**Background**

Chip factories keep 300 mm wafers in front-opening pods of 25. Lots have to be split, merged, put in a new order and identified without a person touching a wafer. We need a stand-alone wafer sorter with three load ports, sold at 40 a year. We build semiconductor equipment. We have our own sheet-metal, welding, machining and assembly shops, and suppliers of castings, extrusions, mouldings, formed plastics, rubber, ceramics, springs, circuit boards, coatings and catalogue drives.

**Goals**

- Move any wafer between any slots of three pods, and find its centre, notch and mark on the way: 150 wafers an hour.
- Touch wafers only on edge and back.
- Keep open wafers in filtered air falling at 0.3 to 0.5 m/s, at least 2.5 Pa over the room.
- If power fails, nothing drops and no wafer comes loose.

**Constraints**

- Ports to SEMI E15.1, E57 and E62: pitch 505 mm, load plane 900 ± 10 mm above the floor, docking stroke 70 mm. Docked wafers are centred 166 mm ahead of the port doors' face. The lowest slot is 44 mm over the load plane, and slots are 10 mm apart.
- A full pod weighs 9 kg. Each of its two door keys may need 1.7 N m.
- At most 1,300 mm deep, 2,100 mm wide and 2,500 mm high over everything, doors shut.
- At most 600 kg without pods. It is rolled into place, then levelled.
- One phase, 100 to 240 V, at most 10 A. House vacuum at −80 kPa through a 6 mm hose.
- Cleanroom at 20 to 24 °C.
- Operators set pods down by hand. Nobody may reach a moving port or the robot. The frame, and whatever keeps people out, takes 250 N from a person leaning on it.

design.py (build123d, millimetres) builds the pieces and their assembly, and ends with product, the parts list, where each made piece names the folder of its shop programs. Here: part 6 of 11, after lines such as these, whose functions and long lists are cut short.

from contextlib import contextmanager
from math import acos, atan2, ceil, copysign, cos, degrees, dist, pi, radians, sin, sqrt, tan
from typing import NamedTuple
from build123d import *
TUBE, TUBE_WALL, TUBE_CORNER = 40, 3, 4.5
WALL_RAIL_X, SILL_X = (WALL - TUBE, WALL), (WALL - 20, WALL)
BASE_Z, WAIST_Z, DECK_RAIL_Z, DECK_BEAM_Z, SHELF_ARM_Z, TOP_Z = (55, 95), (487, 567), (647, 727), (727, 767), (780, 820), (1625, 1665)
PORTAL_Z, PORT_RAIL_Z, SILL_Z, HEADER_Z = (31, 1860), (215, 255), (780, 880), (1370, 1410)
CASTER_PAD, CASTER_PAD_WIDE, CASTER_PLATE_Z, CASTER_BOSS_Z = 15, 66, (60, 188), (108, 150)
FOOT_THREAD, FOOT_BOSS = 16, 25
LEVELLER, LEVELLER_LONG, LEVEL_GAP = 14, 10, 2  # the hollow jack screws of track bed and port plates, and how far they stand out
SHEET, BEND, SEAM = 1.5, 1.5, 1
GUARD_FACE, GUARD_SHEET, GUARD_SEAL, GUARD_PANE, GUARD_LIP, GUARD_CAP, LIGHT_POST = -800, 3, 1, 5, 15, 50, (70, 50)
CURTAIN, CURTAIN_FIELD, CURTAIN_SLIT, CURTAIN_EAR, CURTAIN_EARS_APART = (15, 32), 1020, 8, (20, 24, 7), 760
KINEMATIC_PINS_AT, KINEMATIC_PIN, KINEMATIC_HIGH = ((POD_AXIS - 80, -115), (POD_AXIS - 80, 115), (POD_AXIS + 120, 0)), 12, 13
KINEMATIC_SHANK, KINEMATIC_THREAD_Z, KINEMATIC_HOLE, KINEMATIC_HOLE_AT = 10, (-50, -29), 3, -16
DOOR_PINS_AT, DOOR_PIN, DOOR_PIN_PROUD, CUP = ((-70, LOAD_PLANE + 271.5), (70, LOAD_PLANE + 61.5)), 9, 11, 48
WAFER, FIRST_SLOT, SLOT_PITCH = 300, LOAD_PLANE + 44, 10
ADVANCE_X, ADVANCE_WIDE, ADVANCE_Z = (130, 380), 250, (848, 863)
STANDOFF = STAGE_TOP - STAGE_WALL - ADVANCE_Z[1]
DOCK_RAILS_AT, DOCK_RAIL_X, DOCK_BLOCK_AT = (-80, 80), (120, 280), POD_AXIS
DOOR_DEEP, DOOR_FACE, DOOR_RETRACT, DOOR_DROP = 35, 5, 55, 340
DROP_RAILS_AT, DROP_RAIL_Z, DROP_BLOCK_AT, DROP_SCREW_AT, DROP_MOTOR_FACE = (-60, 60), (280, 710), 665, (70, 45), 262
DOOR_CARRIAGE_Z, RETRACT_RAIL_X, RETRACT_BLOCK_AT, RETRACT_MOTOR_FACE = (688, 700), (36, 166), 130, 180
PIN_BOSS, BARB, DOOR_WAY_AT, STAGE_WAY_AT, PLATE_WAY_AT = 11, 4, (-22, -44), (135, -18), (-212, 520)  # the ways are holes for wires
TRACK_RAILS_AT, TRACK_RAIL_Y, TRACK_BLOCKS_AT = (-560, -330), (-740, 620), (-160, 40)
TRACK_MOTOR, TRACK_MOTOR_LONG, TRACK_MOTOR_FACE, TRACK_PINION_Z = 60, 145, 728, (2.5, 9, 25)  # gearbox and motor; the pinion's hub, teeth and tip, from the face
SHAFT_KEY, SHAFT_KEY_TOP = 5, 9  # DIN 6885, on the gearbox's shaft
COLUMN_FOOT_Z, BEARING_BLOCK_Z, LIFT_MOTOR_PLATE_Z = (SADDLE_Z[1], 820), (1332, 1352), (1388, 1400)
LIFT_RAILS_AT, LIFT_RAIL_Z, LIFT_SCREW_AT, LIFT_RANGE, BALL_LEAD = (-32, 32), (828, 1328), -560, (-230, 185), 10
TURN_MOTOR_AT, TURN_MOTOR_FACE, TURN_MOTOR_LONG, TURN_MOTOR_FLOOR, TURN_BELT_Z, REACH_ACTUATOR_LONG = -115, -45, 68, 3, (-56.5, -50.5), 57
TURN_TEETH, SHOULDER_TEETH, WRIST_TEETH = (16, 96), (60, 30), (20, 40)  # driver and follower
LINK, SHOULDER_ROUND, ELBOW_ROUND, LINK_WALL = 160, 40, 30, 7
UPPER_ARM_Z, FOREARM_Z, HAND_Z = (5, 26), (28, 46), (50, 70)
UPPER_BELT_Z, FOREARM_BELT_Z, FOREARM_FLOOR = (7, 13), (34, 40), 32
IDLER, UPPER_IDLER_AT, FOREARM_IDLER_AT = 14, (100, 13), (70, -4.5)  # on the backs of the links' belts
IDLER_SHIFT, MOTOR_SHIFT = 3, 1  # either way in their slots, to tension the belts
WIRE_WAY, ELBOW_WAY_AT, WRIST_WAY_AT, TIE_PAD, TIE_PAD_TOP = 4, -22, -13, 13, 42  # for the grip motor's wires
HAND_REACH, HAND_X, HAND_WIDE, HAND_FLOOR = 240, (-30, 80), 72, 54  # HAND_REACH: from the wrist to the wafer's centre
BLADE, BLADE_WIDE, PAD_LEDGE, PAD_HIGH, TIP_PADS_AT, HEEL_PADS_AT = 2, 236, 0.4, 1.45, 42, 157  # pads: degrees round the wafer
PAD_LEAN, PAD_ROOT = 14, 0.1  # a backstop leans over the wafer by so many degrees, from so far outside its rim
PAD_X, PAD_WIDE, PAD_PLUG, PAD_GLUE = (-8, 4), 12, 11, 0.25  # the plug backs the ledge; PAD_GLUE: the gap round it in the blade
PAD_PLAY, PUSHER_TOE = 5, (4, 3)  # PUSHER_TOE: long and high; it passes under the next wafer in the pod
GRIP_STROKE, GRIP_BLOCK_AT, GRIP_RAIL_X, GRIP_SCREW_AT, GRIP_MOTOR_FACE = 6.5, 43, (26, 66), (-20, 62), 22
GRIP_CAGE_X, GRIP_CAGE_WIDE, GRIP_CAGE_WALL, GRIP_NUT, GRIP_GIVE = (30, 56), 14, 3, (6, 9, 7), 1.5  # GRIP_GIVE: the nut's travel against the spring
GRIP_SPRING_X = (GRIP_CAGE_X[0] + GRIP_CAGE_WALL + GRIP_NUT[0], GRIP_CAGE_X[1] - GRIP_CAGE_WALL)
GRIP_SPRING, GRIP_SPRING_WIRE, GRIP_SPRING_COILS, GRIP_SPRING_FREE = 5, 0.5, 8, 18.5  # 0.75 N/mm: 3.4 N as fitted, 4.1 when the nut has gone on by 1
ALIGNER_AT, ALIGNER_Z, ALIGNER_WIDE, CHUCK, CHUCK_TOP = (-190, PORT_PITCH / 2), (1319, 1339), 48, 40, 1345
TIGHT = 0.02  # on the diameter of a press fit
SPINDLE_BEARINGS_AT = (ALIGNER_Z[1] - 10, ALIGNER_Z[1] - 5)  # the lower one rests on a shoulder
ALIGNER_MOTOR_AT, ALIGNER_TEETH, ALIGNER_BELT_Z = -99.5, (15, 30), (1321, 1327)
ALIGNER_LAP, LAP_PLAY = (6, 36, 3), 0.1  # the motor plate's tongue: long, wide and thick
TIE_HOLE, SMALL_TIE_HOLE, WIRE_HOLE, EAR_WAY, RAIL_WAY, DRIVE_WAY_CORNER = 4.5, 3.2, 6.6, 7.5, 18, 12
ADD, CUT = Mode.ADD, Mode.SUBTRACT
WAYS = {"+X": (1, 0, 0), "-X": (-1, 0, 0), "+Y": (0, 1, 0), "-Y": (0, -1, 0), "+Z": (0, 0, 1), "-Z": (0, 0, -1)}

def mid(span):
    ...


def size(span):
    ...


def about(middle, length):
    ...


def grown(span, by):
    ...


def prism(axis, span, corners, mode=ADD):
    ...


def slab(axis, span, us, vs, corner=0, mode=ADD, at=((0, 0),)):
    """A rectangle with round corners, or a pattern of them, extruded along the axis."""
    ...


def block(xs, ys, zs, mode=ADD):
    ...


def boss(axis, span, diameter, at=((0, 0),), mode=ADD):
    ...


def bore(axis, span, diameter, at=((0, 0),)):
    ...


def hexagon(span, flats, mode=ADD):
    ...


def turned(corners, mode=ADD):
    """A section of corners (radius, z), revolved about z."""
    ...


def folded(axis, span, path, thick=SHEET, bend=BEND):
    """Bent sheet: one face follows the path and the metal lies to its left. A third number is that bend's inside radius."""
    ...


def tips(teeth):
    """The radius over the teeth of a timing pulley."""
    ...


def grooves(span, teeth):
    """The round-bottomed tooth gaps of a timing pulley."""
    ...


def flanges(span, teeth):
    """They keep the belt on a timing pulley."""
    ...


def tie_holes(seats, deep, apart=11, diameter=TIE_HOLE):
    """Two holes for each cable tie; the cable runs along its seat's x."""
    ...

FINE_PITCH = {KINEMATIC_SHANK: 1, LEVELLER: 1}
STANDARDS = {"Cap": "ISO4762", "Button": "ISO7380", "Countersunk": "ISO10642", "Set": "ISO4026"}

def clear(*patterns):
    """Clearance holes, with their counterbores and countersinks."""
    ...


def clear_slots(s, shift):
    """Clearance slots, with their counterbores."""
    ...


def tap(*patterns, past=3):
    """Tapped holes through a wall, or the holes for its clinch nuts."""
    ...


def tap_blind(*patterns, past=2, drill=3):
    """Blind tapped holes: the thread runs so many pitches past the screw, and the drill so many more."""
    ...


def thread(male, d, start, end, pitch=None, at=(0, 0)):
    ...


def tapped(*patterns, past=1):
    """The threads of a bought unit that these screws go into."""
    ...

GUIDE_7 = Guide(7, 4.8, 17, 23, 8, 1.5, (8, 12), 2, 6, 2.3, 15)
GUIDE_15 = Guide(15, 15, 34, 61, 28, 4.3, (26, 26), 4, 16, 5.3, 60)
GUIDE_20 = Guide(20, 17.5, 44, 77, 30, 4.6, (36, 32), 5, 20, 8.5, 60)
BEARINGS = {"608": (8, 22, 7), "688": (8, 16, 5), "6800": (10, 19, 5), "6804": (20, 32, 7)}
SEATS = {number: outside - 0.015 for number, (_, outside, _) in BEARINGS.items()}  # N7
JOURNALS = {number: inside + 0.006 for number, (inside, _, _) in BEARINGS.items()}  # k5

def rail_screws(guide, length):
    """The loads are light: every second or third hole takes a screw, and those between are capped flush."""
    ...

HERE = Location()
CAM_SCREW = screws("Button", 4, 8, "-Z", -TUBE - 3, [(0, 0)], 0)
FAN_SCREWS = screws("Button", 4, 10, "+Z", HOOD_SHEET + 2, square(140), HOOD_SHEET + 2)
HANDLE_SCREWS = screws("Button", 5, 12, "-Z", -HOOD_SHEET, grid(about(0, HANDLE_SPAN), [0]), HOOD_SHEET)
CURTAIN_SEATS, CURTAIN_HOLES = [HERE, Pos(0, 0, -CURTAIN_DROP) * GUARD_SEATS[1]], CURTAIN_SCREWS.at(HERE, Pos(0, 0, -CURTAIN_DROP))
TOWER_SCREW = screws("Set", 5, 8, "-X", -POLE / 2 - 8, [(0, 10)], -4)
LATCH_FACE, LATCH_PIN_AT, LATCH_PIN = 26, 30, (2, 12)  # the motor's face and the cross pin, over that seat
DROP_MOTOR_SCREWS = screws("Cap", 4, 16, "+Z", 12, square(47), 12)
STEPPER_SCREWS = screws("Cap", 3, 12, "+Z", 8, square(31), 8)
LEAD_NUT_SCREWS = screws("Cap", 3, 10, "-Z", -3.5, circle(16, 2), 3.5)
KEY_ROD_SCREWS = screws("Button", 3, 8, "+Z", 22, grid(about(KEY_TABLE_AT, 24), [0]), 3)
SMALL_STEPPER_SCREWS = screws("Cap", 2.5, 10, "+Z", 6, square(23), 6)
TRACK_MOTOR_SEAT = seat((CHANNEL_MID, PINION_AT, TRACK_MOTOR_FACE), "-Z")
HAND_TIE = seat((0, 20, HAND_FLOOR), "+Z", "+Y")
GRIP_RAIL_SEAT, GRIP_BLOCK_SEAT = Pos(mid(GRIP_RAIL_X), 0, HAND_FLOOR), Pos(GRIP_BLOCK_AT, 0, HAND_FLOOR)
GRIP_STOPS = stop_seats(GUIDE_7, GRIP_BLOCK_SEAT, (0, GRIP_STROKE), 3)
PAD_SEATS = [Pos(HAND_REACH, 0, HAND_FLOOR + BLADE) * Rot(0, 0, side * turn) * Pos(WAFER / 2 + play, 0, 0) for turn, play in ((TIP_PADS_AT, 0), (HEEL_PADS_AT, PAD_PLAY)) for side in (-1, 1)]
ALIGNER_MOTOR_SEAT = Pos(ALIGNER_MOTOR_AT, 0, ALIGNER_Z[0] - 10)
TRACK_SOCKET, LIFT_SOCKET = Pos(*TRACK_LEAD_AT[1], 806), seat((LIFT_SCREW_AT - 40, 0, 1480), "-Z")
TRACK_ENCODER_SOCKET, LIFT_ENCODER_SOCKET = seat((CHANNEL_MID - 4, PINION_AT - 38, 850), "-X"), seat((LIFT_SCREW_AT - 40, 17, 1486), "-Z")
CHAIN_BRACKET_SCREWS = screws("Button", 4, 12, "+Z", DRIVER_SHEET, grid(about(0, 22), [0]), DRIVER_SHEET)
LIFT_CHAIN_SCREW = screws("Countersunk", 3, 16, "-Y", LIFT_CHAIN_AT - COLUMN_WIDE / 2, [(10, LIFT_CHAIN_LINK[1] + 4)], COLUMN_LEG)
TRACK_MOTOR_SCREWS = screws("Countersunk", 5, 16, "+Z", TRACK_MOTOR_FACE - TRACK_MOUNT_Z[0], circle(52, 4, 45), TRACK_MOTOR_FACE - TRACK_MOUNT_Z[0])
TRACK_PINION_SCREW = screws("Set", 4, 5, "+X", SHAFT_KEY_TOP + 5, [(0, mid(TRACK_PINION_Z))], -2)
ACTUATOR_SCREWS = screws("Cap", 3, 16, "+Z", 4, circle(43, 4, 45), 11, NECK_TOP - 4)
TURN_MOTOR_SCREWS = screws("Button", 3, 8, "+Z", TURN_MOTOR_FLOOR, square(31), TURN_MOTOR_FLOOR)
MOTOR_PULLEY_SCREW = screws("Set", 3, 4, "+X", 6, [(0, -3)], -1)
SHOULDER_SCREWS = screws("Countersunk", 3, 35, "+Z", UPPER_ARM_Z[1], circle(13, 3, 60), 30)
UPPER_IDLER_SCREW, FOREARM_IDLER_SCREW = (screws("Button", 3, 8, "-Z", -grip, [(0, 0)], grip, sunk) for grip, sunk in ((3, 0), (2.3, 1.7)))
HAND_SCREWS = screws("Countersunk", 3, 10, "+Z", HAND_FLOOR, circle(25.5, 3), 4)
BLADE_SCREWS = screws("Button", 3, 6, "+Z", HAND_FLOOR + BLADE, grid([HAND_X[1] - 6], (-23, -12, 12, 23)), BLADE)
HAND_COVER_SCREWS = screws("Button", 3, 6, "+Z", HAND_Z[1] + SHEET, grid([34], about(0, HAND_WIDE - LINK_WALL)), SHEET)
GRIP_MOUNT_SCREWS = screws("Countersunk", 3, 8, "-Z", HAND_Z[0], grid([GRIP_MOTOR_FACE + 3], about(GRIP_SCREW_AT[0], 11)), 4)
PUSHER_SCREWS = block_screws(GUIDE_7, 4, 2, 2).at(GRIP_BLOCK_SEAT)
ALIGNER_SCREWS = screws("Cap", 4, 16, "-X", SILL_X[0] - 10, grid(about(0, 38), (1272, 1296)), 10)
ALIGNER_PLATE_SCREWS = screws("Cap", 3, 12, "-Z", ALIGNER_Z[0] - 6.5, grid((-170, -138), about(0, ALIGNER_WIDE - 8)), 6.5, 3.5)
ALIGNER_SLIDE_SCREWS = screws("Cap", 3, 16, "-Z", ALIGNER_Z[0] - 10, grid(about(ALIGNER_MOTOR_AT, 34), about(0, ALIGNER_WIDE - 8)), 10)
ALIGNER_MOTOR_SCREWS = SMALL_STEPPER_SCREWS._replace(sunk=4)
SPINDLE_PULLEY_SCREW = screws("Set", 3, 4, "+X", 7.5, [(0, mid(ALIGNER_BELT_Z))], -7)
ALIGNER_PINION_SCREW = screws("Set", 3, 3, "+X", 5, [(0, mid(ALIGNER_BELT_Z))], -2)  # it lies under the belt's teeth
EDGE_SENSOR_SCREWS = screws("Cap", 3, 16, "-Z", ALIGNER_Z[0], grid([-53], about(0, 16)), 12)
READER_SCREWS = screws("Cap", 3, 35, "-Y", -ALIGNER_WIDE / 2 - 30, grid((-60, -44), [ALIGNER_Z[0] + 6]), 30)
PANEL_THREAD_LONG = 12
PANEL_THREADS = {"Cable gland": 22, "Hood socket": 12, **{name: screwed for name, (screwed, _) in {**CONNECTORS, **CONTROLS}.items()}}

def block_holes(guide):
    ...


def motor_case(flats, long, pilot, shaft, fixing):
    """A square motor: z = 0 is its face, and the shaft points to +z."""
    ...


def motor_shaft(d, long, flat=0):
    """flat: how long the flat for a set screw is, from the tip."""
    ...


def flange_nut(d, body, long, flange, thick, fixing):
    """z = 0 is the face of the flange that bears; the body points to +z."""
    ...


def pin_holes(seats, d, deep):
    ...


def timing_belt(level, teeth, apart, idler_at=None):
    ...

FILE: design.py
def make_wrist_hub():
    rim, housing = tips(WRIST_TEETH[1]), SEATS["6800"] / 2
    with BuildPart() as piece:
        turned([(housing, 33), (rim, 33), (rim, 41), (16, 41), (16, HAND_Z[0]), (housing, HAND_Z[0]), (housing, 43), (8, 43), (8, 38), (housing, 38)])
        grooves((33, 41), WRIST_TEETH[1])
        slab("Z", (42, HAND_Z[0]), about(0, WIRE_WAY), (-20, WRIST_WAY_AT + WIRE_WAY / 2), 1.6, CUT)
        tap_blind(HAND_SCREWS)
    return piece.part


# ================================================================ hand: x runs from the wrist toward the wafer
def hand_plan(inset, front):
    half, rear = HAND_WIDE / 2 - inset, HAND_X[0] + inset
    return [(rear, -half, 26 - inset), (front, -half), (front, half), (rear, half, 26 - inset)]


def make_hand_base():
    with BuildPart() as piece:
        prism("Z", HAND_Z, hand_plan(0, HAND_X[1]))
        prism("Z", (HAND_FLOOR, HAND_Z[1]), hand_plan(LINK_WALL, HAND_X[1]), CUT)
        bore("Z", HAND_Z, WIRE_WAY, [(0, WRIST_WAY_AT)])
        tie_holes([HAND_TIE], HAND_FLOOR - HAND_Z[0], 7, SMALL_TIE_HOLE)
        clear(HAND_SCREWS, GRIP_MOUNT_SCREWS)
        tap(BLADE_SCREWS, rail_screws(GUIDE_7, size(GRIP_RAIL_X)).at(GRIP_RAIL_SEAT))
        tap_blind(HAND_COVER_SCREWS)
        pin_holes(GRIP_STOPS, 3 - TIGHT, 4)
    return piece.part


def make_hand_cover():
    top, front = HAND_Z[1], HAND_X[1] + BEND
    with BuildPart() as piece:
        prism("Z", (top, top + SHEET), hand_plan(0, HAND_X[1] - 5))
        folded("Y", about(0, HAND_WIDE), [(HAND_X[1] - 5, top), (front, top), (front, HAND_FLOOR + 5)])
        block((HAND_X[1] - 1, front + SHEET), about(0, 12), (HAND_FLOOR, top - 2.5), CUT)
        clear(HAND_COVER_SCREWS)
    return piece.part


def make_blade():
    """Ground alumina. The fork passes between the pod's shelves and straddles the aligner."""
    half, level = BLADE_WIDE / 2, (HAND_FLOOR, HAND_FLOOR + BLADE)
    side = [(HAND_X[1] - 11, 28, 2), (HAND_X[1] + 5, 28, 3), (HAND_X[1] + 8, 70, 8), (215, half, 60), (366, half, 8), (366, half - 34, 8), (255, half - 34, 40), (165, 36, 30)]
    with BuildPart() as piece:
        prism("Z", level, side + [(x, -y, r) for x, y, r in side[::-1]])
        pin_holes([at * Pos(mid(PAD_X), 0, 0) for at in PAD_SEATS], PAD_PLUG + 2 * PAD_GLUE, BLADE)
        clear(BLADE_SCREWS)
    return piece.part


def make_wafer_pad():
    """x = 0 is the wafer's rim: it lies on the ledge and is pushed under the backstop, which stands 0.66 over the rim's apex and presses it down.
    Picked midway, a wafer may lie 2.6 to one side. The blade goes on by half the pads' play before it sinks from a wafer that it has set down."""
    lip = PAD_ROOT - (PAD_HIGH - PAD_LEDGE) * tan(radians(PAD_LEAN))
    with BuildPart() as piece:
        slab("Z", (0, PAD_HIGH), PAD_X, about(0, PAD_WIDE), 2)
        prism("Y", about(0, PAD_WIDE), [(PAD_X[0], PAD_LEDGE), (PAD_ROOT, PAD_LEDGE), (lip, PAD_HIGH), (PAD_X[0], PAD_HIGH)], CUT)
        boss("Z", (-1.8, 0), PAD_PLUG, [(mid(PAD_X), 0)])  # loose in the fired hole: the pads are glued in a jig
    return piece.part


def make_pusher():
    """The nut floats in its cage: it pushes through the spring, and pulls back on the rear wall."""
    top, nose = HAND_FLOOR + GUIDE_7.high, HAND_REACH - WAFER / 2 - GRIP_STROKE + 0.5
    (y, z), sole, shin = GRIP_SCREW_AT, HAND_FLOOR + BLADE + 0.2, nose - PUSHER_TOE[0]
    (rear, front), (outer, inner), window, level = GRIP_CAGE_X, about(y, GRIP_CAGE_WIDE), grown(GRIP_CAGE_X, -GRIP_CAGE_WALL), (z - 4.5, top + 4)
    with BuildPart() as piece:
        prism("Z", (top, top + 4), [(rear, outer), (front, outer), (front, -5, 4), (shin, -5), (shin, 5), (GRIP_BLOCK_AT + 12, 5, 4), (GRIP_BLOCK_AT + 8, 9.5), (GRIP_BLOCK_AT - 8, 9.5), (rear, inner)])
        slab("Z", (sole, top), (shin - 5, nose), about(0, 10), 2)
        block((shin, nose), about(0, 10), (sole + PUSHER_TOE[1], top), CUT)
        block(GRIP_CAGE_X, (outer, inner), level)
        slab("Z", level, (window[0], GRIP_SPRING_X[0] + GRIP_GIVE), about(y, GRIP_NUT[1] + 0.2), 1.5, CUT)
        slab("Z", level, window, about(y, GRIP_SPRING + 0.6), 0, CUT)
        slab("Z", level, (window[1] - 3.2, window[1]), about(y, GRIP_NUT[1] + 0.2), 1.5, CUT)  # the cutter's corners lie beside the spring's seat
        bore("X", GRIP_CAGE_X, 3.2, [GRIP_SCREW_AT])
        clear(PUSHER_SCREWS)
    return piece.part


def make_grip_motor_mount():
    level = (GRIP_MOTOR_FACE, GRIP_MOTOR_FACE + 6)
    with BuildPart() as piece:
        slab("X", level, about(GRIP_SCREW_AT[0], 17), (HAND_FLOOR, HAND_Z[1] - 2))
        bore("X", level, 6, [GRIP_SCREW_AT])  # M6 x 0.5
        tap(GRIP_MOUNT_SCREWS, past=10)
    return piece.part


def make_grip_motor_case():
    with BuildPart() as piece:
        turned([(0, -34), (4, -34), (4, 0), (3, 0), (3, 5), (1.55, 5), (1.55, -20), (0, -20)])
    return piece.part


def make_grip_nut():
    """Its flats keep it from turning in the pusher's cage."""
    (y, z), (long, wide, high) = GRIP_SCREW_AT, GRIP_NUT
    with BuildPart() as piece:
        slab("Z", about(z, high), (GRIP_SPRING_X[0] - long, GRIP_SPRING_X[0]), about(y, wide), 1.5)
        bore("X", GRIP_CAGE_X, 3.1, [GRIP_SCREW_AT])
    return piece.part


def make_grip_spring():
    with BuildPart() as piece:
        boss("Z", (0, size(GRIP_SPRING_X)), GRIP_SPRING)
        bore("Z", (0, size(GRIP_SPRING_X)), GRIP_SPRING - 2 * GRIP_SPRING_WIRE)
    return piece.part


# ================================================================ aligner: y = 0 is the far mullion
def make_aligner_arm():
    (low, top), (x, _), back = ALIGNER_Z, ALIGNER_AT, SILL_X[0]
    half = ALIGNER_WIDE / 2
    with BuildPart() as piece:
        prism("Z", ALIGNER_Z, [(x - half, -half, 20), (back, -half), (back, half), (x - half, half, 20)])
        block((back - 10, back), (-half, half), (1262, low))
        block((-64, back), (-half, half), (top - 8, top), CUT)
        slab("Z", (low, low + 9), (x - 17, ALIGNER_MOTOR_AT + 14), about(0, 33), 12, CUT)
        bore("Z", (low, low + 11), 24, [(ALIGNER_MOTOR_AT, 0)])
        bore("Z", (SPINDLE_BEARINGS_AT[0], top), SEATS["688"], [(x, 0)])
        bore("Z", ALIGNER_Z, 14, [(x, 0)])
        clear(ALIGNER_SCREWS, EDGE_SENSOR_SCREWS)
        tap_blind(ALIGNER_PLATE_SCREWS, ALIGNER_SLIDE_SCREWS, READER_SCREWS)
    return piece.part


def make_aligner_plate():
    """It closes the belt's room once the belt is taut, and brings the vacuum to the spindle's tail.
    Its recess lies under the motor plate's tongue, by 4 to 6 as the belt is set, and keeps the belt's dust."""
    long, wide, thick = ALIGNER_LAP
    top, x, half, end = ALIGNER_Z[0], ALIGNER_AT[0], ALIGNER_WIDE / 2, ALIGNER_MOTOR_AT - ALIGNER_WIDE / 2 - MOTOR_SHIFT
    with BuildPart() as piece:
        prism("Z", (top - 10, top), [(x - half, -half, 20), (end, -half, 2), (end, half, 2), (x - half, half, 20)])
        side = [(end - long - 1, wide / 2 + LAP_PLAY, 3.2), (end, wide / 2 + LAP_PLAY, 2), (end, wide / 2 + 3, 0), (end + 1, wide / 2 + 3, 0)]
        prism("Z", (top - thick - LAP_PLAY, top), [(u, -v, corner) for u, v, corner in side] + side[::-1], CUT)
        bore("Z", (top - 3, top), 12, [(x, 0)])
        bore("Z", (top - 8.5, top), 9, [(x, 0)])
        bore("Y", (0, half), 4.2, [(x, top - 6)])
        bore("Y", (half - 7, half), 5, [(x, top - 6)])  # M5
        clear(ALIGNER_PLATE_SCREWS)
    return piece.part


def make_aligner_motor_plate():
    """It slides under the arm to tension the belt; its screws are reached from below, beside the motor."""
    level, edge, (long, wide, thick) = (ALIGNER_Z[0] - 10, ALIGNER_Z[0]), ALIGNER_MOTOR_AT - ALIGNER_WIDE / 2, ALIGNER_LAP
    side = [(edge - long, wide / 2, 3.2), (edge, wide / 2, 1.6), (edge, wide / 2 + 3, 0), (edge + 1, wide / 2 + 3, 0)]
    with BuildPart() as piece:
        slab("Z", level, about(ALIGNER_MOTOR_AT, ALIGNER_WIDE), about(0, ALIGNER_WIDE), 2)
        prism("Z", (level[1] - thick, level[1]), [(u, -v, corner) for u, v, corner in side] + side[::-1])
        bore("Z", level, 22, [(ALIGNER_MOTOR_AT, 0)])
        clear(ALIGNER_MOTOR_SCREWS.at(ALIGNER_MOTOR_SEAT))
        clear_slots(ALIGNER_SLIDE_SCREWS, MOTOR_SHIFT)
    return piece.part


def make_aligner_spindle():
    """The tip of its nose is knurled for the chuck; the plain band under the knurl seals."""
    (low, top), journal, nose = ALIGNER_Z, JOURNALS["688"] / 2, (6 + 2 * TIGHT) / 2
    with BuildPart() as piece:
        turned([(1.5, low - 4), (3.3, low - 4), (4, low - 3), (4, top - 12), (journal, top - 11), (journal, top), (5.2, top), (5.2, top + 1), (nose, top + 1), (nose, CHUCK_TOP - 1), (1.5, CHUCK_TOP - 1)])
        block((3.5, 5), about(0, 8), about(mid(ALIGNER_BELT_Z), 5), CUT)
    return piece.part


def make_chuck():
    with BuildPart() as piece:
        turned([(3, ALIGNER_Z[1] + 1), (CHUCK / 2, ALIGNER_Z[1] + 1), (CHUCK / 2, CHUCK_TOP), (CHUCK / 2 - 2, CHUCK_TOP), (CHUCK / 2 - 2, CHUCK_TOP - 0.4), (3, CHUCK_TOP - 0.4)])
    return piece.part


def aligner_pulley(teeth, shaft):
    level = grown(ALIGNER_BELT_Z, 0.5)
    with BuildPart() as piece:
        boss("Z", level, 2 * tips(teeth))
        grooves(level, teeth)
        bore("Z", level, shaft)
    return piece.part


def make_spindle_pulley():
    with BuildPart() as piece:
        add(aligner_pulley(ALIGNER_TEETH[1], 8))
        turned([(4, ALIGNER_BELT_Z[1]), (5.2, ALIGNER_BELT_Z[1]), (5.2, ALIGNER_BELT_Z[1] + 1), (4, ALIGNER_BELT_Z[1] + 1)])
        tap(SPINDLE_PULLEY_SCREW, past=1)
    return piece.part


def make_rotary_seal():
    """Drawn free: bore and spindle squeeze it by 15%."""
    with BuildPart() as piece:
        turned([(4.2, 0), (6.1, 0), (6.1, 3), (4.2, 3), (3.75, 1.8)])
    return piece.part


def make_hose_fitting():
    with BuildPart() as piece:
        boss("Z", (-4, 0), 5)
        hexagon((0, 14), 8)
        bore("Z", (-4, 14), 2.5)
        bore("Z", (4, 14), 4)
    return piece.part


def make_edge_sensor():
    """The wafer's rim turns between its lamp and its line of pixels."""
    low, back = ALIGNER_Z[1] - 8, SILL_X[0] - 1
    with BuildPart() as piece:
        block((-60, back), about(0, 26), (low, HEADER_Z[0] - 1))
        block((-60, back - 8), about(0, 26), (low + 9, CHUCK_TOP + 15), CUT)
        tap(EDGE_SENSOR_SCREWS, past=1)
    return piece.part


def make_mark_reader():
    side = -ALIGNER_WIDE / 2
    with BuildPart() as piece:
        slab("Y", (side - 30, side), (-68, -36), (1275, 1333), 3)
        boss("Z", (1333, 1336), 18, [(-52, side - 15)])
        clear(READER_SCREWS)
    return piece.part


# ================================================================ bought drives, at their catalogue sizes
def make_lead_motor_case():
    return motor_case(42, 48, 21.95, 8, STEPPER_SCREWS)


def make_lead_screw():
    return motor_shaft(8, 110)


def make_retract_screw():
    return motor_shaft(8, 95)


def make_lead_nut():
    return flange_nut(8, 10, 11, 22, 3.5, LEAD_NUT_SCREWS)


def make_drop_motor_case():
    return motor_case(57, 115, 37.95, 12, DROP_MOTOR_SCREWS)


def make_latch_motor_shaft():
    with BuildPart() as piece:
        add(motor_shaft(6, 7.5))
        bore("X", about(0, 6), LATCH_PIN[0] - TIGHT, [(0, LATCH_PIN_AT - LATCH_FACE)])
    return piece.part


def make_track_motor_case():
    x, y, z = (TRACK_MOTOR_SEAT.inverse() * TRACK_SOCKET).position
    with BuildPart() as piece:
        add(motor_case(TRACK_MOTOR, TRACK_MOTOR_LONG, 39.95, 14, TRACK_MOTOR_SCREWS))
        slab("Z", (z, z + 16), about(x, 16), (24, y + 8), 4)  # angled sockets: power, encoder
        x, y, z = (TRACK_MOTOR_SEAT.inverse() * TRACK_ENCODER_SOCKET).position
        slab("X", (x, x + 8), (24, y + 6), about(z, 12), 3)
    return piece.part


def make_track_motor_shaft():
    with BuildPart() as piece:
        add(motor_shaft(14, TRACK_PINION_Z[2]))
        slab("X", (0, SHAFT_KEY_TOP), about(0, SHAFT_KEY), (TRACK_PINION_Z[0], TRACK_PINION_Z[0] + 22), 2.4)
    return piece.part


def make_lift_motor_shaft():
    return motor_shaft(8, 25)


def make_turn_motor_case():
    return motor_case(42, TURN_MOTOR_LONG, 21.95, 5, TURN_MOTOR_SCREWS)


def make_turn_motor_shaft():
    return motor_shaft(5, 18, 15)


def make_aligner_motor_case():
    return motor_case(28, 45, 21.95, 5, SMALL_STEPPER_SCREWS)


def make_aligner_motor_shaft():
    return motor_shaft(5, 18, 10)


def make_aligner_pinion():
    with BuildPart() as piece:
        add(aligner_pulley(ALIGNER_TEETH[0], 5))
        flanges(grown(ALIGNER_BELT_Z, 0.5), ALIGNER_TEETH[0])
        bore("Z", ALIGNER_Z, 5)
        tap(ALIGNER_PINION_SCREW, past=1)
    return piece.part


def make_turn_belt():
    return timing_belt(TURN_BELT_Z, TURN_TEETH, -TURN_MOTOR_AT)


def make_upper_belt():
    return timing_belt(UPPER_BELT_Z, SHOULDER_TEETH, LINK, UPPER_IDLER_AT)


def make_forearm_belt():
    return timing_belt(FOREARM_BELT_Z, WRIST_TEETH, LINK, FOREARM_IDLER_AT)


def make_aligner_belt():
    return timing_belt(ALIGNER_BELT_Z, ALIGNER_TEETH[::-1], ALIGNER_MOTOR_AT - ALIGNER_AT[0])


# ================================================================ parts list
PIECES = {}
WHITE, BLACK, SILVER, STEEL, TINTED = "#f6f6f4 paint", "#1d1e22 anodised aluminium", "aluminium", "stainless steel", "#3a3c36 clear plastic"
BLACK_PLASTIC, GREY_PLASTIC, WHITE_PLASTIC, RUBBER = "black plastic", "light grey plastic", "white plastic", "black rubber"


def made(material, finish, names, **words):
    for name in names.split(", "):
        PIECES[name] = {"folder": name.lower().replace(" ", "_"), "material": material, "finish": finish, **words}


def bought(name, title, finish, grams, material="steel", **words):
    PIECES[name] = {"bought": title, "finish": finish, "material": material, "grams": grams, **words}


made("mild steel S235", WHITE, "Near rear post, Far rear post, Near portal post, Far portal post, Front post, End stud, Door post, Rear mullion, Mullion, Rear foot rail, Front foot rail, "
     "Near cabinet rail, Far cabinet rail, Near apron rail, Far apron rail, Near deck rail, Far deck rail, Near shelf arm, Far shelf arm, Top end rail, Rear base rail, Bay rail, "
     "Rear waist rail, Track beam, Rear deck beam, Front deck beam, Rear top rail, Front top rail, Port rail, Sill, Header, Stub, Caster pad")
made("mild steel S235", "steel", "Port bar, Track bar, Guard bar")
made("structural steel S355", WHITE, "Guard foot, Guard inner frame, Guard rib")
made("mild steel S235", WHITE, "Foot boss", threads=[thread(False, FOOT_THREAD, *grown(BASE_Z, 3))])
made("steel DC01", WHITE, "Near chamber panel, Far chamber panel, Near cabinet panel, Far cabinet panel, Shelf end panel, Toe panel, Near post cover, Far post cover, Lower front panel, "
     "Upper front panel, Shelf, Fascia, Floor, Bay roof, Cable tray, Near rear panel, Far rear panel, Rear door, Upright back, Upright cover")
made("aluminium 5052-H32", WHITE, "Hood, Near hood end, Far hood end, Guard outer frame")
made("aluminium 5052-H32", SILVER, "Filter tub, Door cover, Rating plate")
made("aluminium 5052-H32", BLACK, "Motor cover, Exhaust lid, Column cap, Column strip, Head cap, Head cover, Forearm lid, Hand cover")
made("aluminium 6063-T6", WHITE, "Light post")
made("aluminium 6061-T6", SILVER, "Caster bracket, Tower bracket, Tower pole, Port plate, Gusset, Stage base, Motor bracket, Dock lug, Drop motor bracket, Door carriage, Door beam, Door arm, "
     "Bumper block, Turn pulley, Elbow hub, Elbow pulley, Wrist hub")
made("aluminium 6061-T6", "#d9d9dd anodised aluminium", "Port door", threads=[{"male": False, "d": 6, "pitch": 1, "from": [-3, *at], "to": [-PIN_BOSS, *at]} for at in DOOR_PINS_AT])
made("aluminium 6061-T6", "#8a9094 anodised aluminium", "Indicator bezel")
made("aluminium 6061-T6", BLACK, "Track bed, Carriage plate, Track motor mount, Neck, Saddle, Exhaust duct, Column, Column foot, Bearing block, Lift motor plate, Lift slide, Head housing, Head box, Turret, Upper arm, Forearm, "
     "Hand base, Grip motor mount, Aligner arm, Aligner plate, Aligner motor plate")
made("stainless steel 304", STEEL, "Connector panel, Filter clamp, Rear deck, Front deck, Chain driver, Key rod, Bearing retainer, Upper arm floor, Grip spring")
made("stainless steel 303", STEEL, "Latch key, Key lever, Shoulder shaft, Elbow post, Wrist post, Aligner spindle")
made("stainless steel 303", STEEL, "Kinematic pin", threads=[thread(True, KINEMATIC_SHANK, *KINEMATIC_THREAD_Z, FINE_PITCH[KINEMATIC_SHANK])])
made("aluminium 6061-T6", SILVER, "Advance plate", threads=[thread(False, KINEMATIC_SHANK, *ADVANCE_Z, FINE_PITCH[KINEMATIC_SHANK], spot) for spot in KINEMATIC_PINS_AT])
made("stainless steel 303", STEEL, "Registration pin", threads=[thread(True, 6, -4.7, -PIN_BOSS)])
made("galvanised steel DX51D", "zinc steel", "Mounting plate")
made("PC ESD", TINTED, "End window, Port pane")
made("PC ESD", "clear", "Guard pane, Rear window")
made("acrylic", "#c9ced0 plastic", "Indicator lens")
made("ABS", "#8b8f9e plastic", "Stage cover")
made("PEEK ESD", BLACK_PLASTIC, "Wafer pad, Pusher, Chuck, Pod latch")
made("ceramic Al2O3", "#2b2b2e ceramic", "Blade")
made("silicone", "#c4c4c0 rubber", "Guard seal")
made("foam", "dark grey rubber", "Filter gasket")
made("FR4", "green plastic", "Port board, Indicator board, Head board")

PIECES["Clinch nut"] = {"bought": "CLINCH M4"}
PIECES["Lock nut M16"] = {"bought": "ISO4032 M16", "finish": "brass"}
PIECES["Stop pin"] = {"bought": "ISO2338 6x24"}
PIECES["Small pin"] = {"bought": "ISO2338 3x10"}
for number in BEARINGS:
    PIECES[f"Bearing {number} inner"] = PIECES[f"Bearing {number} outer"] = {"bought": f"BEARING {number}"}
GUIDES = {"Dock": (GUIDE_15, size(DOCK_RAIL_X)), "Drop": (GUIDE_15, size(DROP_RAIL_Z)), "Retract": (GUIDE_15, size(RETRACT_RAIL_X)),
          "Track": (GUIDE_20, size(TRACK_RAIL_Y)), "Lift": (GUIDE_15, size(LIFT_RAIL_Z)), "Grip": (GUIDE_7, size(GRIP_RAIL_X))}
for use, (kind, long) in GUIDES.items():
    per_mm, block_grams = {7: (0.22, 10), 15: (1.45, 180), 20: (2.21, 300)}[kind.rail_wide]
    title = f"linear guide size {kind.rail_wide} with wipers and cleanroom grease, rail {long} long"
    bought(f"{use} rail", title, STEEL, round(per_mm * long))
    bought(f"{use} block", title, STEEL, block_grams, threads=tapped(block_holes(kind)))
for wide in (8, 12, 16, 22):
    bought(f"Ring nut M{wide}", f"panel nut M{wide}x1", "zinc steel", wide // 4, threads=[thread(False, wide, 0, 4, 1)])

bought("Levelling foot", "levelling foot M16, pad 50", STEEL, 330, threads=[thread(True, FOOT_THREAD, 26, 110)])
bought("Leveller", "hollow levelling screw M14x1 x 10 for a bolt M6", STEEL, 9, threads=[thread(True, LEVELLER, 0, -LEVELLER_LONG, FINE_PITCH[LEVELLER])])
CASTER = "swivel castor 62 with M16 stem, 300 kg"
bought("Caster stem", CASTER, "zinc steel", 380, threads=[thread(True, FOOT_THREAD, CASTER_BOSS_Z[0] - 2, 190)])
bought("Caster fork", CASTER, "zinc steel", 480)
bought("Caster wheel", CASTER, "#4a4446 plastic", 190, "PA6")
bought("Post cap", "ribbed tube insert 100 x 40", WHITE_PLASTIC, 18, "LDPE")
bought("Light post cap", "ribbed tube insert {} x {}".format(*LIGHT_POST), WHITE_PLASTIC, 16, "LDPE")
bought("Guard cap", "self-adhesive end cap 50 x 15", "#55575a plastic", 1.6, "ABS")
bought("Large plug", "snap-in hole plug 44", "#9c9ea0 plastic", 5, "PA6")
bought("Small plug", "snap-in hole plug 16", BLACK_PLASTIC, 1, "PA6")
bought("Large grommet", "cable grommet 42", RUBBER, 8, "rubber EPDM")
bought("Small grommet", "cable grommet 12", "light grey rubber", 1, "rubber EPDM")
bought("Rail grommet", "cable grommet 18 for a wall of 3", RUBBER, 2, "rubber EPDM")
bought("Relief grommet", "strain relief grommet 12 for cable 6.9", "light grey rubber", 1, "rubber EPDM")
bought("Cable bush", "push-in cable bush 9 x 8", BLACK_PLASTIC, 0.3, "PA6")
bought("Wire bush", "push-in cable bush 8 x 3", BLACK_PLASTIC, 0.1, "PA6")
bought("Post liner", "flanged PTFE wire bush 4 x 5 x 6", WHITE_PLASTIC, 0.2, "PTFE")
bought("Bearing spacer", "ground spacer sleeve 10 x 12 x 15", STEEL, 4)
bought("Pressure tap", "push-through static pressure tap for hose 6", RUBBER, 2, "rubber EPDM")
bought("Edge guard", "push-on edge guard for sheet 1.5, 430 long", RUBBER, 5, "rubber EPDM")
bought("Window trim", "self-adhesive angle trim 9 x 7, 2480 long", RUBBER, 45, "rubber EPDM")
bought("Tub sealant", "bead of low-outgassing polyurethane sealant", "light grey rubber", 25, "rubber PU")
bought("Cable clip", "self-adhesive cable clip 6", WHITE_PLASTIC, 0.6, "PA6")
bought("Wire clip", "self-adhesive cable clip 3", WHITE_PLASTIC, 0.5, "PA6")
bought("Pull", "snap-in recessed pull 140 x 32", "#2c2c30 plastic", 18, "ABS")

bought("Handle", "bow handle 120 x 90, M5", STEEL, 165, threads=tapped(HANDLE_SCREWS))
HINGE = "cabinet hinge 50 x 54 with weld-on leaf and 120 degree stop"
bought("Hinge post leaf", HINGE, "zinc steel", 55)
bought("Hinge door leaf", HINGE, WHITE, 45)
bought("Lock housing", "quarter-turn cam lock, grip 40", "chrome", 65, "zinc", threads=[thread(True, 22, 0, -TUBE, 1)])
bought("Lock barrel", "quarter-turn cam lock, grip 40", "chrome", 70, "zinc", threads=tapped(CAM_SCREW._replace(grip=0.2)))
bought("Lock cam", "cam 48 for quarter-turn lock", "zinc steel", 14)
bought("Door key", "quarter-turn cam lock, grip 40", "chrome", 14)
bought("Door switch", "coded magnetic interlock switch 24 V, 2 NC", "red plastic", 40, "PBT")
bought("Door magnet", "coded actuator for interlock switch, self-adhesive", "red plastic", 20, "PBT")
bought("Panel switch", "compact coded magnetic interlock switch 24 V, 2 NC", "red plastic", 25, "PBT")
bought("Panel magnet", "compact coded actuator for interlock switch, self-adhesive", "red plastic", 10, "PBT")
bought("Earth stud", "earth weld stud M5x12 with nut and toothed lock washer", "zinc steel", 4)
bought("Weld stud", "weld stud M6x12 with flange", STEEL, 3, threads=[thread(True, 6, 1.2, 12)])
bought("Flange nut", "serrated flange nut M6, DIN 6923", STEEL, 3, threads=[thread(False, 6, 0, 6)])
bought("Hood earth stud", "aluminium earth weld stud M5x12 with nut and toothed lock washer", SILVER, 2, "aluminium")
bought("Track chain", "cleanroom energy chain 26 x 21, radius 56, 750 long, with fixed end bracket", BLACK_PLASTIC, 380, "PA6")
bought("Chain bracket", "moving end bracket for energy chain 26 x 21, with threaded inserts", BLACK_PLASTIC, 9, "PA6", threads=tapped(CHAIN_BRACKET_SCREWS))
bought("Lift chain", "micro energy chain 7 x 6, radius 10, 270 long, with fixed end bracket", BLACK_PLASTIC, 12, "PA6", threads=tapped(LIFT_CHAIN_SCREW))
bought("Lift chain bracket", "moving end bracket for micro energy chain 7 x 6", BLACK_PLASTIC, 1, "PA6")
bought("Pod sensor", "photoelectric pod and hand-off sensor 24 V", GREY_PLASTIC, 60, "ABS")
bought("Dock sensor", "reflective sensor 24 V", WHITE_PLASTIC, 8, "ABS")
bought("Door sensor", "flush proximity sensor M8x1, 24 V", "#6f7076 plastic", 6, threads=[thread(True, 8, -0.3, -DOOR_FACE, 1)])
bought("Seat sensor", "plunger switch M8x1, 24 V", BLACK_PLASTIC, 20, threads=[thread(True, 8, 0, -12, 1)])
bought("Drop sensor", "inductive proximity sensor 24 V, block 26 x 11 x 12", BLACK_PLASTIC, 8, "PBT")
bought("Protrusion sensor", "retro-reflective laser sensor 24 V, class 1", BLACK_PLASTIC, 8, "PBT")
bought("Reflector", "self-adhesive micro-prism reflector block", BLACK_PLASTIC, 3, "acrylic")
bought("Mapping sensor", "reflective laser wafer mapping sensor 24 V, class 1", BLACK_PLASTIC, 55, "aluminium")
bought("Edge sensor", "line-scan fork sensor 24 V, 14 mm field", BLACK_PLASTIC, 45, "aluminium", threads=tapped(EDGE_SENSOR_SCREWS))
bought("Mark reader", "wafer mark reading camera 24 V 3 W", BLACK_PLASTIC, 110, "aluminium")
bought("Light curtain", f"slim safety light curtain {CURTAIN_FIELD} without blind ends, resolution 14, 24 V, sender or receiver with two brackets", WHITE_PLASTIC, 520, "aluminium", threads=tapped(CURTAIN_HOLES))
bought("Chamber lamp", "LED bar lamp 24 V 10 W", WHITE_PLASTIC, 380, "aluminium")
bought("Fan guard", "wire fan guard 180", "#77797a paint", 110)
bought("Fan case", "EC centrifugal fan motor 190, 100-240 V 105 W, 400 m3/h", "#55575a plastic", 1100, "PA6-GF30", threads=tapped(FAN_SCREWS, past=-1))
bought("Fan impeller", "EC centrifugal fan motor 190, 100-240 V 105 W, 400 m3/h", "#55575a plastic", 550, "PA6-GF30")
bought("Filter", "ULPA filter U15 1470 x 545 x 66", WHITE_PLASTIC, 7500, "aluminium")
bought("Tower base", "LED signal tower 40, 24 V, four tiers", WHITE_PLASTIC, 110, "PC", threads=tapped(TOWER_SCREW, past=0))
TIERS = {"Blue tier": "#1f8fe0", "Green tier": "#17a673", "Amber tier": "#f59a23", "Red tier": "#e0372b"}
for tier, colour in TIERS.items():
    bought(tier, "LED signal tower 40, 24 V, four tiers", f"{colour} plastic", 35, "PC")
for unit, title, look, weight in [
        ("Emergency off", "emergency-off mushroom button, 2 NC", "red plastic", 70), ("Stop button", "push button 22, 1 NC", "yellow plastic", 45),
        ("Start button", "push button 16, 1 NO", BLACK_PLASTIC, 15), ("Service socket", "push-pull service socket, 3 poles", BLACK_PLASTIC, 8),
        ("Isolator", "rotary isolator, 2 poles, 250 V 16 A", "#3a3424 plastic", 110), ("Signal socket", "M12 panel socket, 8 poles", BLACK_PLASTIC, 14),
        ("Fuse holder", "fuse holder with fuse T 10 A", BLACK_PLASTIC, 12), ("Interlock socket", "circular socket, 9 poles", BLACK_PLASTIC, 22),
        ("Sensor socket", "M8 panel socket, 4 poles", BLACK_PLASTIC, 5), ("Vacuum inlet", "push-in bulkhead fitting 6", WHITE_PLASTIC, 14),
        ("Earth post", "earth binding post M5", "zinc steel", 9), ("Cable gland", "cable gland 22 for 13 mm", "brass", 55)]:
    bought(unit, title, look, weight, "PA6", threads=[thread(True, PANEL_THREADS[unit], 0, -PANEL_THREAD_LONG, 1)])
bought("Hood socket", "M12 power panel connector, S-coded pins, 2 poles and leading earth, 630 V 12 A", "zinc steel", 16, threads=[thread(True, 12, 0, -PANEL_THREAD_LONG, 1), thread(True, 12, 3, 14, 1)])
bought("Hood plug", "angled M12 power cable connector, S-coded sleeves, 2 poles and leading earth, 630 V 12 A", WHITE_PLASTIC, 14, "PA6", threads=[thread(False, 12, 5, 14, 1)])
bought("Mains inlet", "snap-in IEC 60320 C20 inlet with cord lock, 250 V 16 A", GREY_PLASTIC, 45, "PA6")
bought("Network socket", "snap-in RJ45 panel socket", GREY_PLASTIC, 14, "PA6")
bought("Handoff socket", "D-sub socket, 15 poles, in a snap-in frame", "zinc steel", 12, "PA6")
bought("Emergency shroud", "button shroud 74", "#f7dc3c plastic", 28, "PA6")
bought("Stop shroud", "button shroud 66", BLACK_PLASTIC, 24, "PA6")
bought("Din rail", "top-hat rail 35 x 7.5, 600 long", "zinc steel", 200)
bought("Wire duct", "slotted wire duct 40 x 60, 600 long", "grey plastic", 150, "PVC")
bought("Duct cover", "snap-on cover for wire duct 40, 600 long", "grey plastic", 55, "PVC")
for unit, title, look, weight in [
        ("Main breaker", "circuit breaker, 2 poles, C 10 A", GREY_PLASTIC, 230), ("Line filter", "line filter 250 V 10 A", SILVER, 350),
        ("Motor supply", "power supply 100-240 V to 48 V 480 W", SILVER, 1500), ("Control supply", "power supply 100-240 V to 24 V 240 W", SILVER, 1000),
        ("Contactor", "contactor, 3 poles 12 A, mirror contact, coil 24 V", GREY_PLASTIC, 320), ("Safety relay", "configurable safety relay 24 V, 24 inputs, 6 safe outputs with off-delay, 48 terminals", "yellow plastic", 380),
        ("Zone contactor", "mini contactor, 3 poles 48 V DC 16 A, mirror contact, coil 24 V", GREY_PLASTIC, 220), ("Brake chopper", "shunt regulator 54 V with resistor 5 ohm 50 W", SILVER, 300),
        ("Fuse module", "electronic fuse module 24 V, 8 channels set from 1.5 to 2.5 A", GREY_PLASTIC, 220), ("Motor fuse module", "electronic fuse module 48 V, 8 channels set from 2 to 10 A", GREY_PLASTIC, 220),
        ("Terminal block", "30 triple-deck spring terminals 2.5 mm2 with plug-in bridges, one with a fuse T 5 A", "grey plastic", 380),
        ("Guard terminals", "4 four-deck spring terminals 2.5 mm2 with plug-in bridges", "grey plastic", 90),
        ("Controller", "fanless machine controller 24 V 25 W", BLACK_PLASTIC, 1400), ("Network switch", "Ethernet switch 24 V, 5 ports", BLACK_PLASTIC, 200),
        ("Input output module", "fieldbus module 24 V, 16 in, 2 analogue in, 16 out", GREY_PLASTIC, 320), ("Servo drive", "fieldbus servo drive 48 V 8 A, 20 A peak, with safe torque off", BLACK_PLASTIC, 380),
        ("Pressure sensor", "differential pressure sensor 0 to 25 Pa, 24 V", GREY_PLASTIC, 110)]:
    bought(unit, f"{title}, with rail clip", look, weight, "PC")
bought("Vacuum valve", "bistable 3/2 vacuum valve with switch 24 V 1 W", GREY_PLASTIC, 85, "aluminium")
bought("Vacuum reservoir", "vacuum reservoir 0.5 l with foot and push-in port 6", SILVER, 320, "aluminium")
bought("Hose fitting", "push-in fitting M5 for hose 4", "chrome", 4, threads=[thread(True, 5, 0, -4)])
bought("Suction cup", "flat suction cup 48", "#b9b0b4 rubber", 3, "silicone")
bought("Rotary seal", "rotary lip seal 8 x 12 x 3", RUBBER, 0.4, "rubber FKM")
bought("Key bush", "polymer plain bush 8 x 10 x 15", "#d9c98f plastic", 0.6, "acetal (POM)")
bought("Bumper", "cellular polyurethane bumper 25 x 30, 20 J, stud M6", RUBBER, 16, "rubber PU", threads=[thread(True, 6, 0, -12)])
bought("Cover standoff", f"hexagon standoff M4x{STANDOFF}, male-female", STEEL, 11, threads=[thread(False, 4, STANDOFF, STANDOFF - 8), thread(True, 4, 0, -8)])
bought("Pin nut", "thin hexagon nut M10x1, ISO 8675", STEEL, 6, threads=[thread(False, KINEMATIC_SHANK, 0, 5, FINE_PITCH[KINEMATIC_SHANK])])

DOCK_DRIVE, RETRACT_DRIVE = (f"stepper motor 42 with encoder, 48 V 1.7 A, with lead screw Tr8x4 x {long}" for long in (110, 95))
for use, title in (("Dock", DOCK_DRIVE), ("Retract", RETRACT_DRIVE)):
    bought(f"{use} motor case", title, "blackened steel", 330, threads=tapped(STEPPER_SCREWS))
    bought(f"{use} screw", title, STEEL, 42)
    bought(f"{use} nut", title, "#d9c98f plastic", 3, "acetal (POM)")
DROP_DRIVE = "stepper motor 57 with brake and encoder, 48 V 2.8 A, with ball screw 12x10"
bought("Drop motor case", DROP_DRIVE, "blackened steel", 1300, threads=tapped(DROP_MOTOR_SCREWS))
bought("Drop screw", DROP_DRIVE, STEEL, 560)
bought("Drop nut", DROP_DRIVE, STEEL, 150)
KEY_DRIVE = "electric slide table actuator 24 V with gearmotor 22 alongside, stroke 60, 150 N, with end switch outputs"
bought("Key slide case", KEY_DRIVE, BLACK, 290)
bought("Key slide table", KEY_DRIVE, STEEL, 70, threads=tapped(KEY_ROD_SCREWS))
LATCH_DRIVE = "quarter-turn gearmotor actuator 24 V 0.8 N m, with end switch output and cross-drilled shaft"
bought("Latch motor case", LATCH_DRIVE, BLACK_PLASTIC, 55, "aluminium")
bought("Latch motor shaft", LATCH_DRIVE, STEEL, 6)
bought("Latch pin", "slotted spring pin ISO 13337 {} x {}, light duty".format(*LATCH_PIN), STEEL, 0.1, "stainless steel 304")
TRACK_DRIVE = "servo motor 60 with absolute encoder, 48 V 200 W 6 A, with planetary gearbox 5:1 and keyed shaft"
bought("Track motor case", TRACK_DRIVE, "blackened steel", 1900, threads=tapped(TRACK_MOTOR_SCREWS))
bought("Track motor shaft", TRACK_DRIVE, STEEL, 55)
bought("Rack", "rack module 1.5 x 1120 with pinion of 24 teeth", STEEL, 2200)
bought("Track pinion", "rack module 1.5 x 1120 with pinion of 24 teeth", STEEL, 150, threads=tapped(TRACK_PINION_SCREW, past=-1))
LIFT_DRIVE = "servo motor 40 with brake and absolute encoder, 48 V 100 W 3 A"
bought("Lift motor case", LIFT_DRIVE, "blackened steel", 600)
bought("Lift motor shaft", LIFT_DRIVE, STEEL, 17)
bought("Lift screw", "ball screw 12x10 x 560 with nut", STEEL, 470, threads=[thread(True, 8, BEARING_BLOCK_Z[1], BEARING_BLOCK_Z[1] + 9, 1)])
bought("Lift nut", "ball screw 12x10 x 560 with nut", STEEL, 150)
bought("Bearing nut", "bearing lock nut M8x1", "blackened steel", 5, threads=[thread(False, 8, 0, 6.5, 1)])
bought("Column blower", "radial blower 75, 24 V 3 W, 17 m3/h, with outlet duct", BLACK_PLASTIC, 95, "PBT")
bought("Coupling", "bellows coupling 6 x 8 with clamp hubs", SILVER, 16, "aluminium")
bought("Slewing outer ring", "crossed roller bearing 55 x 120 x 15", STEEL, 650)
bought("Slewing inner ring", "crossed roller bearing 55 x 120 x 15", STEEL, 350)
TURN_DRIVE = "closed-loop stepper motor 42 with absolute encoder and built-in CAN drive, 48 V 0.45 N m"
bought("Turn motor case", TURN_DRIVE, "blackened steel", 420, threads=tapped(TURN_MOTOR_SCREWS))
bought("Turn motor shaft", TURN_DRIVE, STEEL, 5.5)
bought("Turn pinion", "flanged timing pulley 3 mm, 16 teeth", SILVER, 5, "aluminium", threads=tapped(MOTOR_PULLEY_SCREW, past=-0.5))
bought("Reach actuator case", "strain wave servo actuator 50:1 with built-in CAN drive, 48 V 15 W, hollow", "blackened steel", 360, threads=tapped(ACTUATOR_SCREWS))
bought("Reach actuator output", "strain wave servo actuator 50:1 with built-in CAN drive, 48 V 15 W, hollow", STEEL, 40, threads=tapped(SHOULDER_SCREWS))
for band, long in (("Turn belt", 411), ("Upper belt", 459), ("Forearm belt", 414), ("Aligner belt", 249)):
    bought(band, f"timing belt 3 mm x {long}, 6 wide", RUBBER, round(long / 70), "rubber PU")
IDLER_UNIT = "flanged belt idler 14 on ball bearings, for belts 6 wide"
bought("Idler stud", IDLER_UNIT, STEEL, 2, threads=tapped(FOREARM_IDLER_SCREW))
bought("Idler roller", IDLER_UNIT, STEEL, 6)
GRIP_DRIVE = "brushless motor 8, 24 V 2 W, with gearhead 16:1, lead screw M3 and block nut"
bought("Grip motor case", GRIP_DRIVE, STEEL, 9, threads=[thread(True, 6, 0, 5, 0.5)])
bought("Grip screw", GRIP_DRIVE, STEEL, 2)
bought("Grip nut", GRIP_DRIVE, "brass", 2.7, "brass")
bought("Aligner motor case", "stepper motor 28 with encoder, 48 V 0.07 N m", "blackened steel", 140, threads=tapped(SMALL_STEPPER_SCREWS))
bought("Aligner motor shaft", "stepper motor 28 with encoder, 48 V 0.07 N m", STEEL, 5.5)
bought("Aligner pinion", "flanged timing pulley 3 mm, 15 teeth", SILVER, 3, "aluminium", threads=tapped(ALIGNER_PINION_SCREW, past=-0.5))
bought("Spindle pulley", "timing pulley 3 mm, 30 teeth", SILVER, 10, "aluminium", threads=tapped(SPINDLE_PULLEY_SCREW, past=-0.5))


# ================================================================ assembly, in the order in which it is done
PLACES, BODIES, JOINS, STEPS = {}, {"frame": []}, [], [[]]
JOINTS, STOPS, LOOPS, COUPLES, SPRINGS, DRIVES, TOOLS, MATES = [], [], [], [], [], [], [], []
UP, DOWN, FORWARD, BACK, NEAR, FAR = (Vector(WAYS[way]) for way in ("+Z", "-Z", "+X", "-X", "-Y", "+Y"))
SIDES = (("Near", NEAR), ("Far", FAR))


def numbers(vector):
    return [round(v, 4) + 0.0 for v in vector]


def axis_of(place):
    return Plane(place).z_dir


def copy(piece, place=HERE, body="frame"):
    """Adds a copy of the piece, and gives its name."""
    PLACES.setdefault(piece, []).append(place)
    BODIES.setdefault(body, []).append(f"{piece}-{len(PLACES[piece])}")
    return BODIES[body][-1]


def step(names, *moves):
    """The moves lead from the place outward."""
    way = {"from": numbers(moves[0].normalized()), "travel": round(moves[0].length, 1)} if len(moves) == 1 else {"path": [numbers(m) for m in moves]}
    STEPS[-1].append({"put": list(names), **way})


def put(piece, place, *moves, body="frame", **joins):
    """joins: weld=[copies], press=[copies] and so on."""
    name = copy(piece, place, body)
    if moves:
        step([name], *moves)
    else:
        STEPS[-1].append({"put": [name]})
    JOINS.extend([name, other, kind] for kind, others in joins.items() for other in others)
    return name


def put_unit(parts, place, *moves):
    """The parts of one bought unit, each (piece, body), go in together."""
    names = [copy(piece, place, body) for piece, body in parts]
    step(names, *moves)
    return names


@contextmanager
def group(name, *moves):
    """What is put inside is built aside first."""
    STEPS.append([])
    yield
    inside = STEPS.pop()
    STEPS[-1].append({"group": name, "steps": inside})
    step([f"@{name}"], *moves)


def by_direction(places):
    sets = {}
    for place in places:
        sets.setdefault(tuple(numbers(axis_of(place))), []).append(place)
    return [(Vector(way), members) for way, members in sets.items()]


def fasten(*patterns, body="frame", then=()):
    """Set screws, and the screws of drives, guides and moving bodies that go into metal, take a low-outgassing thread locker."""
    for s in patterns:
        piece = f"{s.head} screw M{s.d}x{s.length}"
        PIECES[piece] = {"bought": f"{STANDARDS[s.head]} M{s.d}x{s.length}", "finish": STEEL}
        for way, places in by_direction(s.places):
            step([copy(piece, place, body) for place in places], way * (s.length + s.sunk - min(s.grip, 0) + 1), *then)


def clinch(sheet, *patterns, body="frame"):
    for s in patterns:
        for way, places in by_direction(s.places):
            names = [copy("Clinch nut", place * Pos(0, 0, -s.grip - s.nuts) * Rot(180, 0, 0), body) for place in places]
            step(names, way * -5)
            JOINS.extend([name, sheet, "press"] for name in names)


def fasten_level(pattern):
    """Each bolt goes through a leveller, which is set first."""
    step([copy("Leveller", place) for place in pattern.places], axis_of(pattern.places[0]) * 20)
    fasten(pattern)


def put_through(piece, place, body="frame", under=0, sheet=SHEET):
    """A panel unit and its ring nut; under: what lies between its head and the sheet."""
    name = put(piece, place * Pos(0, 0, under), axis_of(place) * 70, body=body)
    put(f"Ring nut M{PIECES[piece]['threads'][0]['d']}", place * Pos(0, 0, -sheet - 4), axis_of(place) * -65, body=body)
    return name


def put_barred(piece, place, move, bar, bar_place, slide, weld):
    """A tube of the frame. Its tapping bar is first slid in, and plug welded through the wall."""
    with group(f"{piece.lower()} {len(PLACES.get(piece, [])) + 1}", move):
        member = put(piece, place, weld=weld)
        put(bar, bar_place, slide, weld=[member])
    return member


def put_guide(use, rails, blocks, fixed, moving):
    """The rails are screwed down, then the blocks run on from their ends. Gives the blocks."""
    kind, long = GUIDES[use]
    along, out = Plane(rails[0]).x_dir, axis_of(rails[0])
    step([copy(f"{use} rail", rail, fixed) for rail in rails], out * 40)
    fasten(rail_screws(kind, long).at(*rails), body=fixed)
    return [put(f"{use} block", place, along * ((long + kind.long) / 2 + 2 - along.dot(place.position - rails[0].position)), out * 40, body=moving) for place in blocks]


def put_stops(piece, seats, deep, host, body):
    return [put(piece, place * Pos(0, 0, -deep), axis_of(place) * 45, body=body, press=[host]) for place in seats]


def put_bearing(number, place, move, outer, inner, housing):
    """The outer ring is pressed into its housing. Gives the inner ring."""
    rings = put_unit([(f"Bearing {number} outer", outer), (f"Bearing {number} inner", inner)], place, move)
    JOINS.append([rings[0], housing, "press"])
    return rings[1]


def put_band(piece, place, body, how="wound"):
    """An endless belt, an edging or a bead. It is not moved into place, but wound or poured round its seat."""
    name = copy(piece, place, body)
    STEPS[-1].append({"put": [name], "in_place": how})
    return name


def put_idler(link, place, fixing):
    """Its screw is reached from below the link, and is tightened once the belt is taut."""
    put_unit([("Idler stud", link), ("Idler roller", f"{link} idler")], place, UP * 20)
    fasten(fixing.at(place), body=link)
    joint(f"{link} idler", "hinge", link, f"{link} idler", place * Pos(0, 0, 5))


def joint(name, kind, on, moves, place, way=None, limits=None, stops=(), **words):
    """stops: the two copies that meet at each end of the range."""
    JOINTS.append({"name": name, "type": kind, "on": on, "moves": moves, "at": numbers(place.position), "axis": numbers(axis_of(place) if way is None else way), **words})
    if limits:
        JOINTS[-1]["range"] = numbers(limits)
        STOPS.extend({"joint": name, "at": at, "between": list(pair)} for at, pair in zip(numbers(limits), stops))


def drive(name, by, rated, peak, speed, brake=False):
    DRIVES.append({"joint": name, "by": list(by), "rated": rated, "peak": peak, "speed": speed, "brake": brake})


def screw_follows(name, on, place, spindle, its_nut, ratio):
    joint(f"{name} screw", "hinge", on, f"{name} screw", place)
    COUPLES.append({"follows": f"{name} screw", "drive": name, "ratio": ratio, "between": [spindle, its_nut], "unit": True})
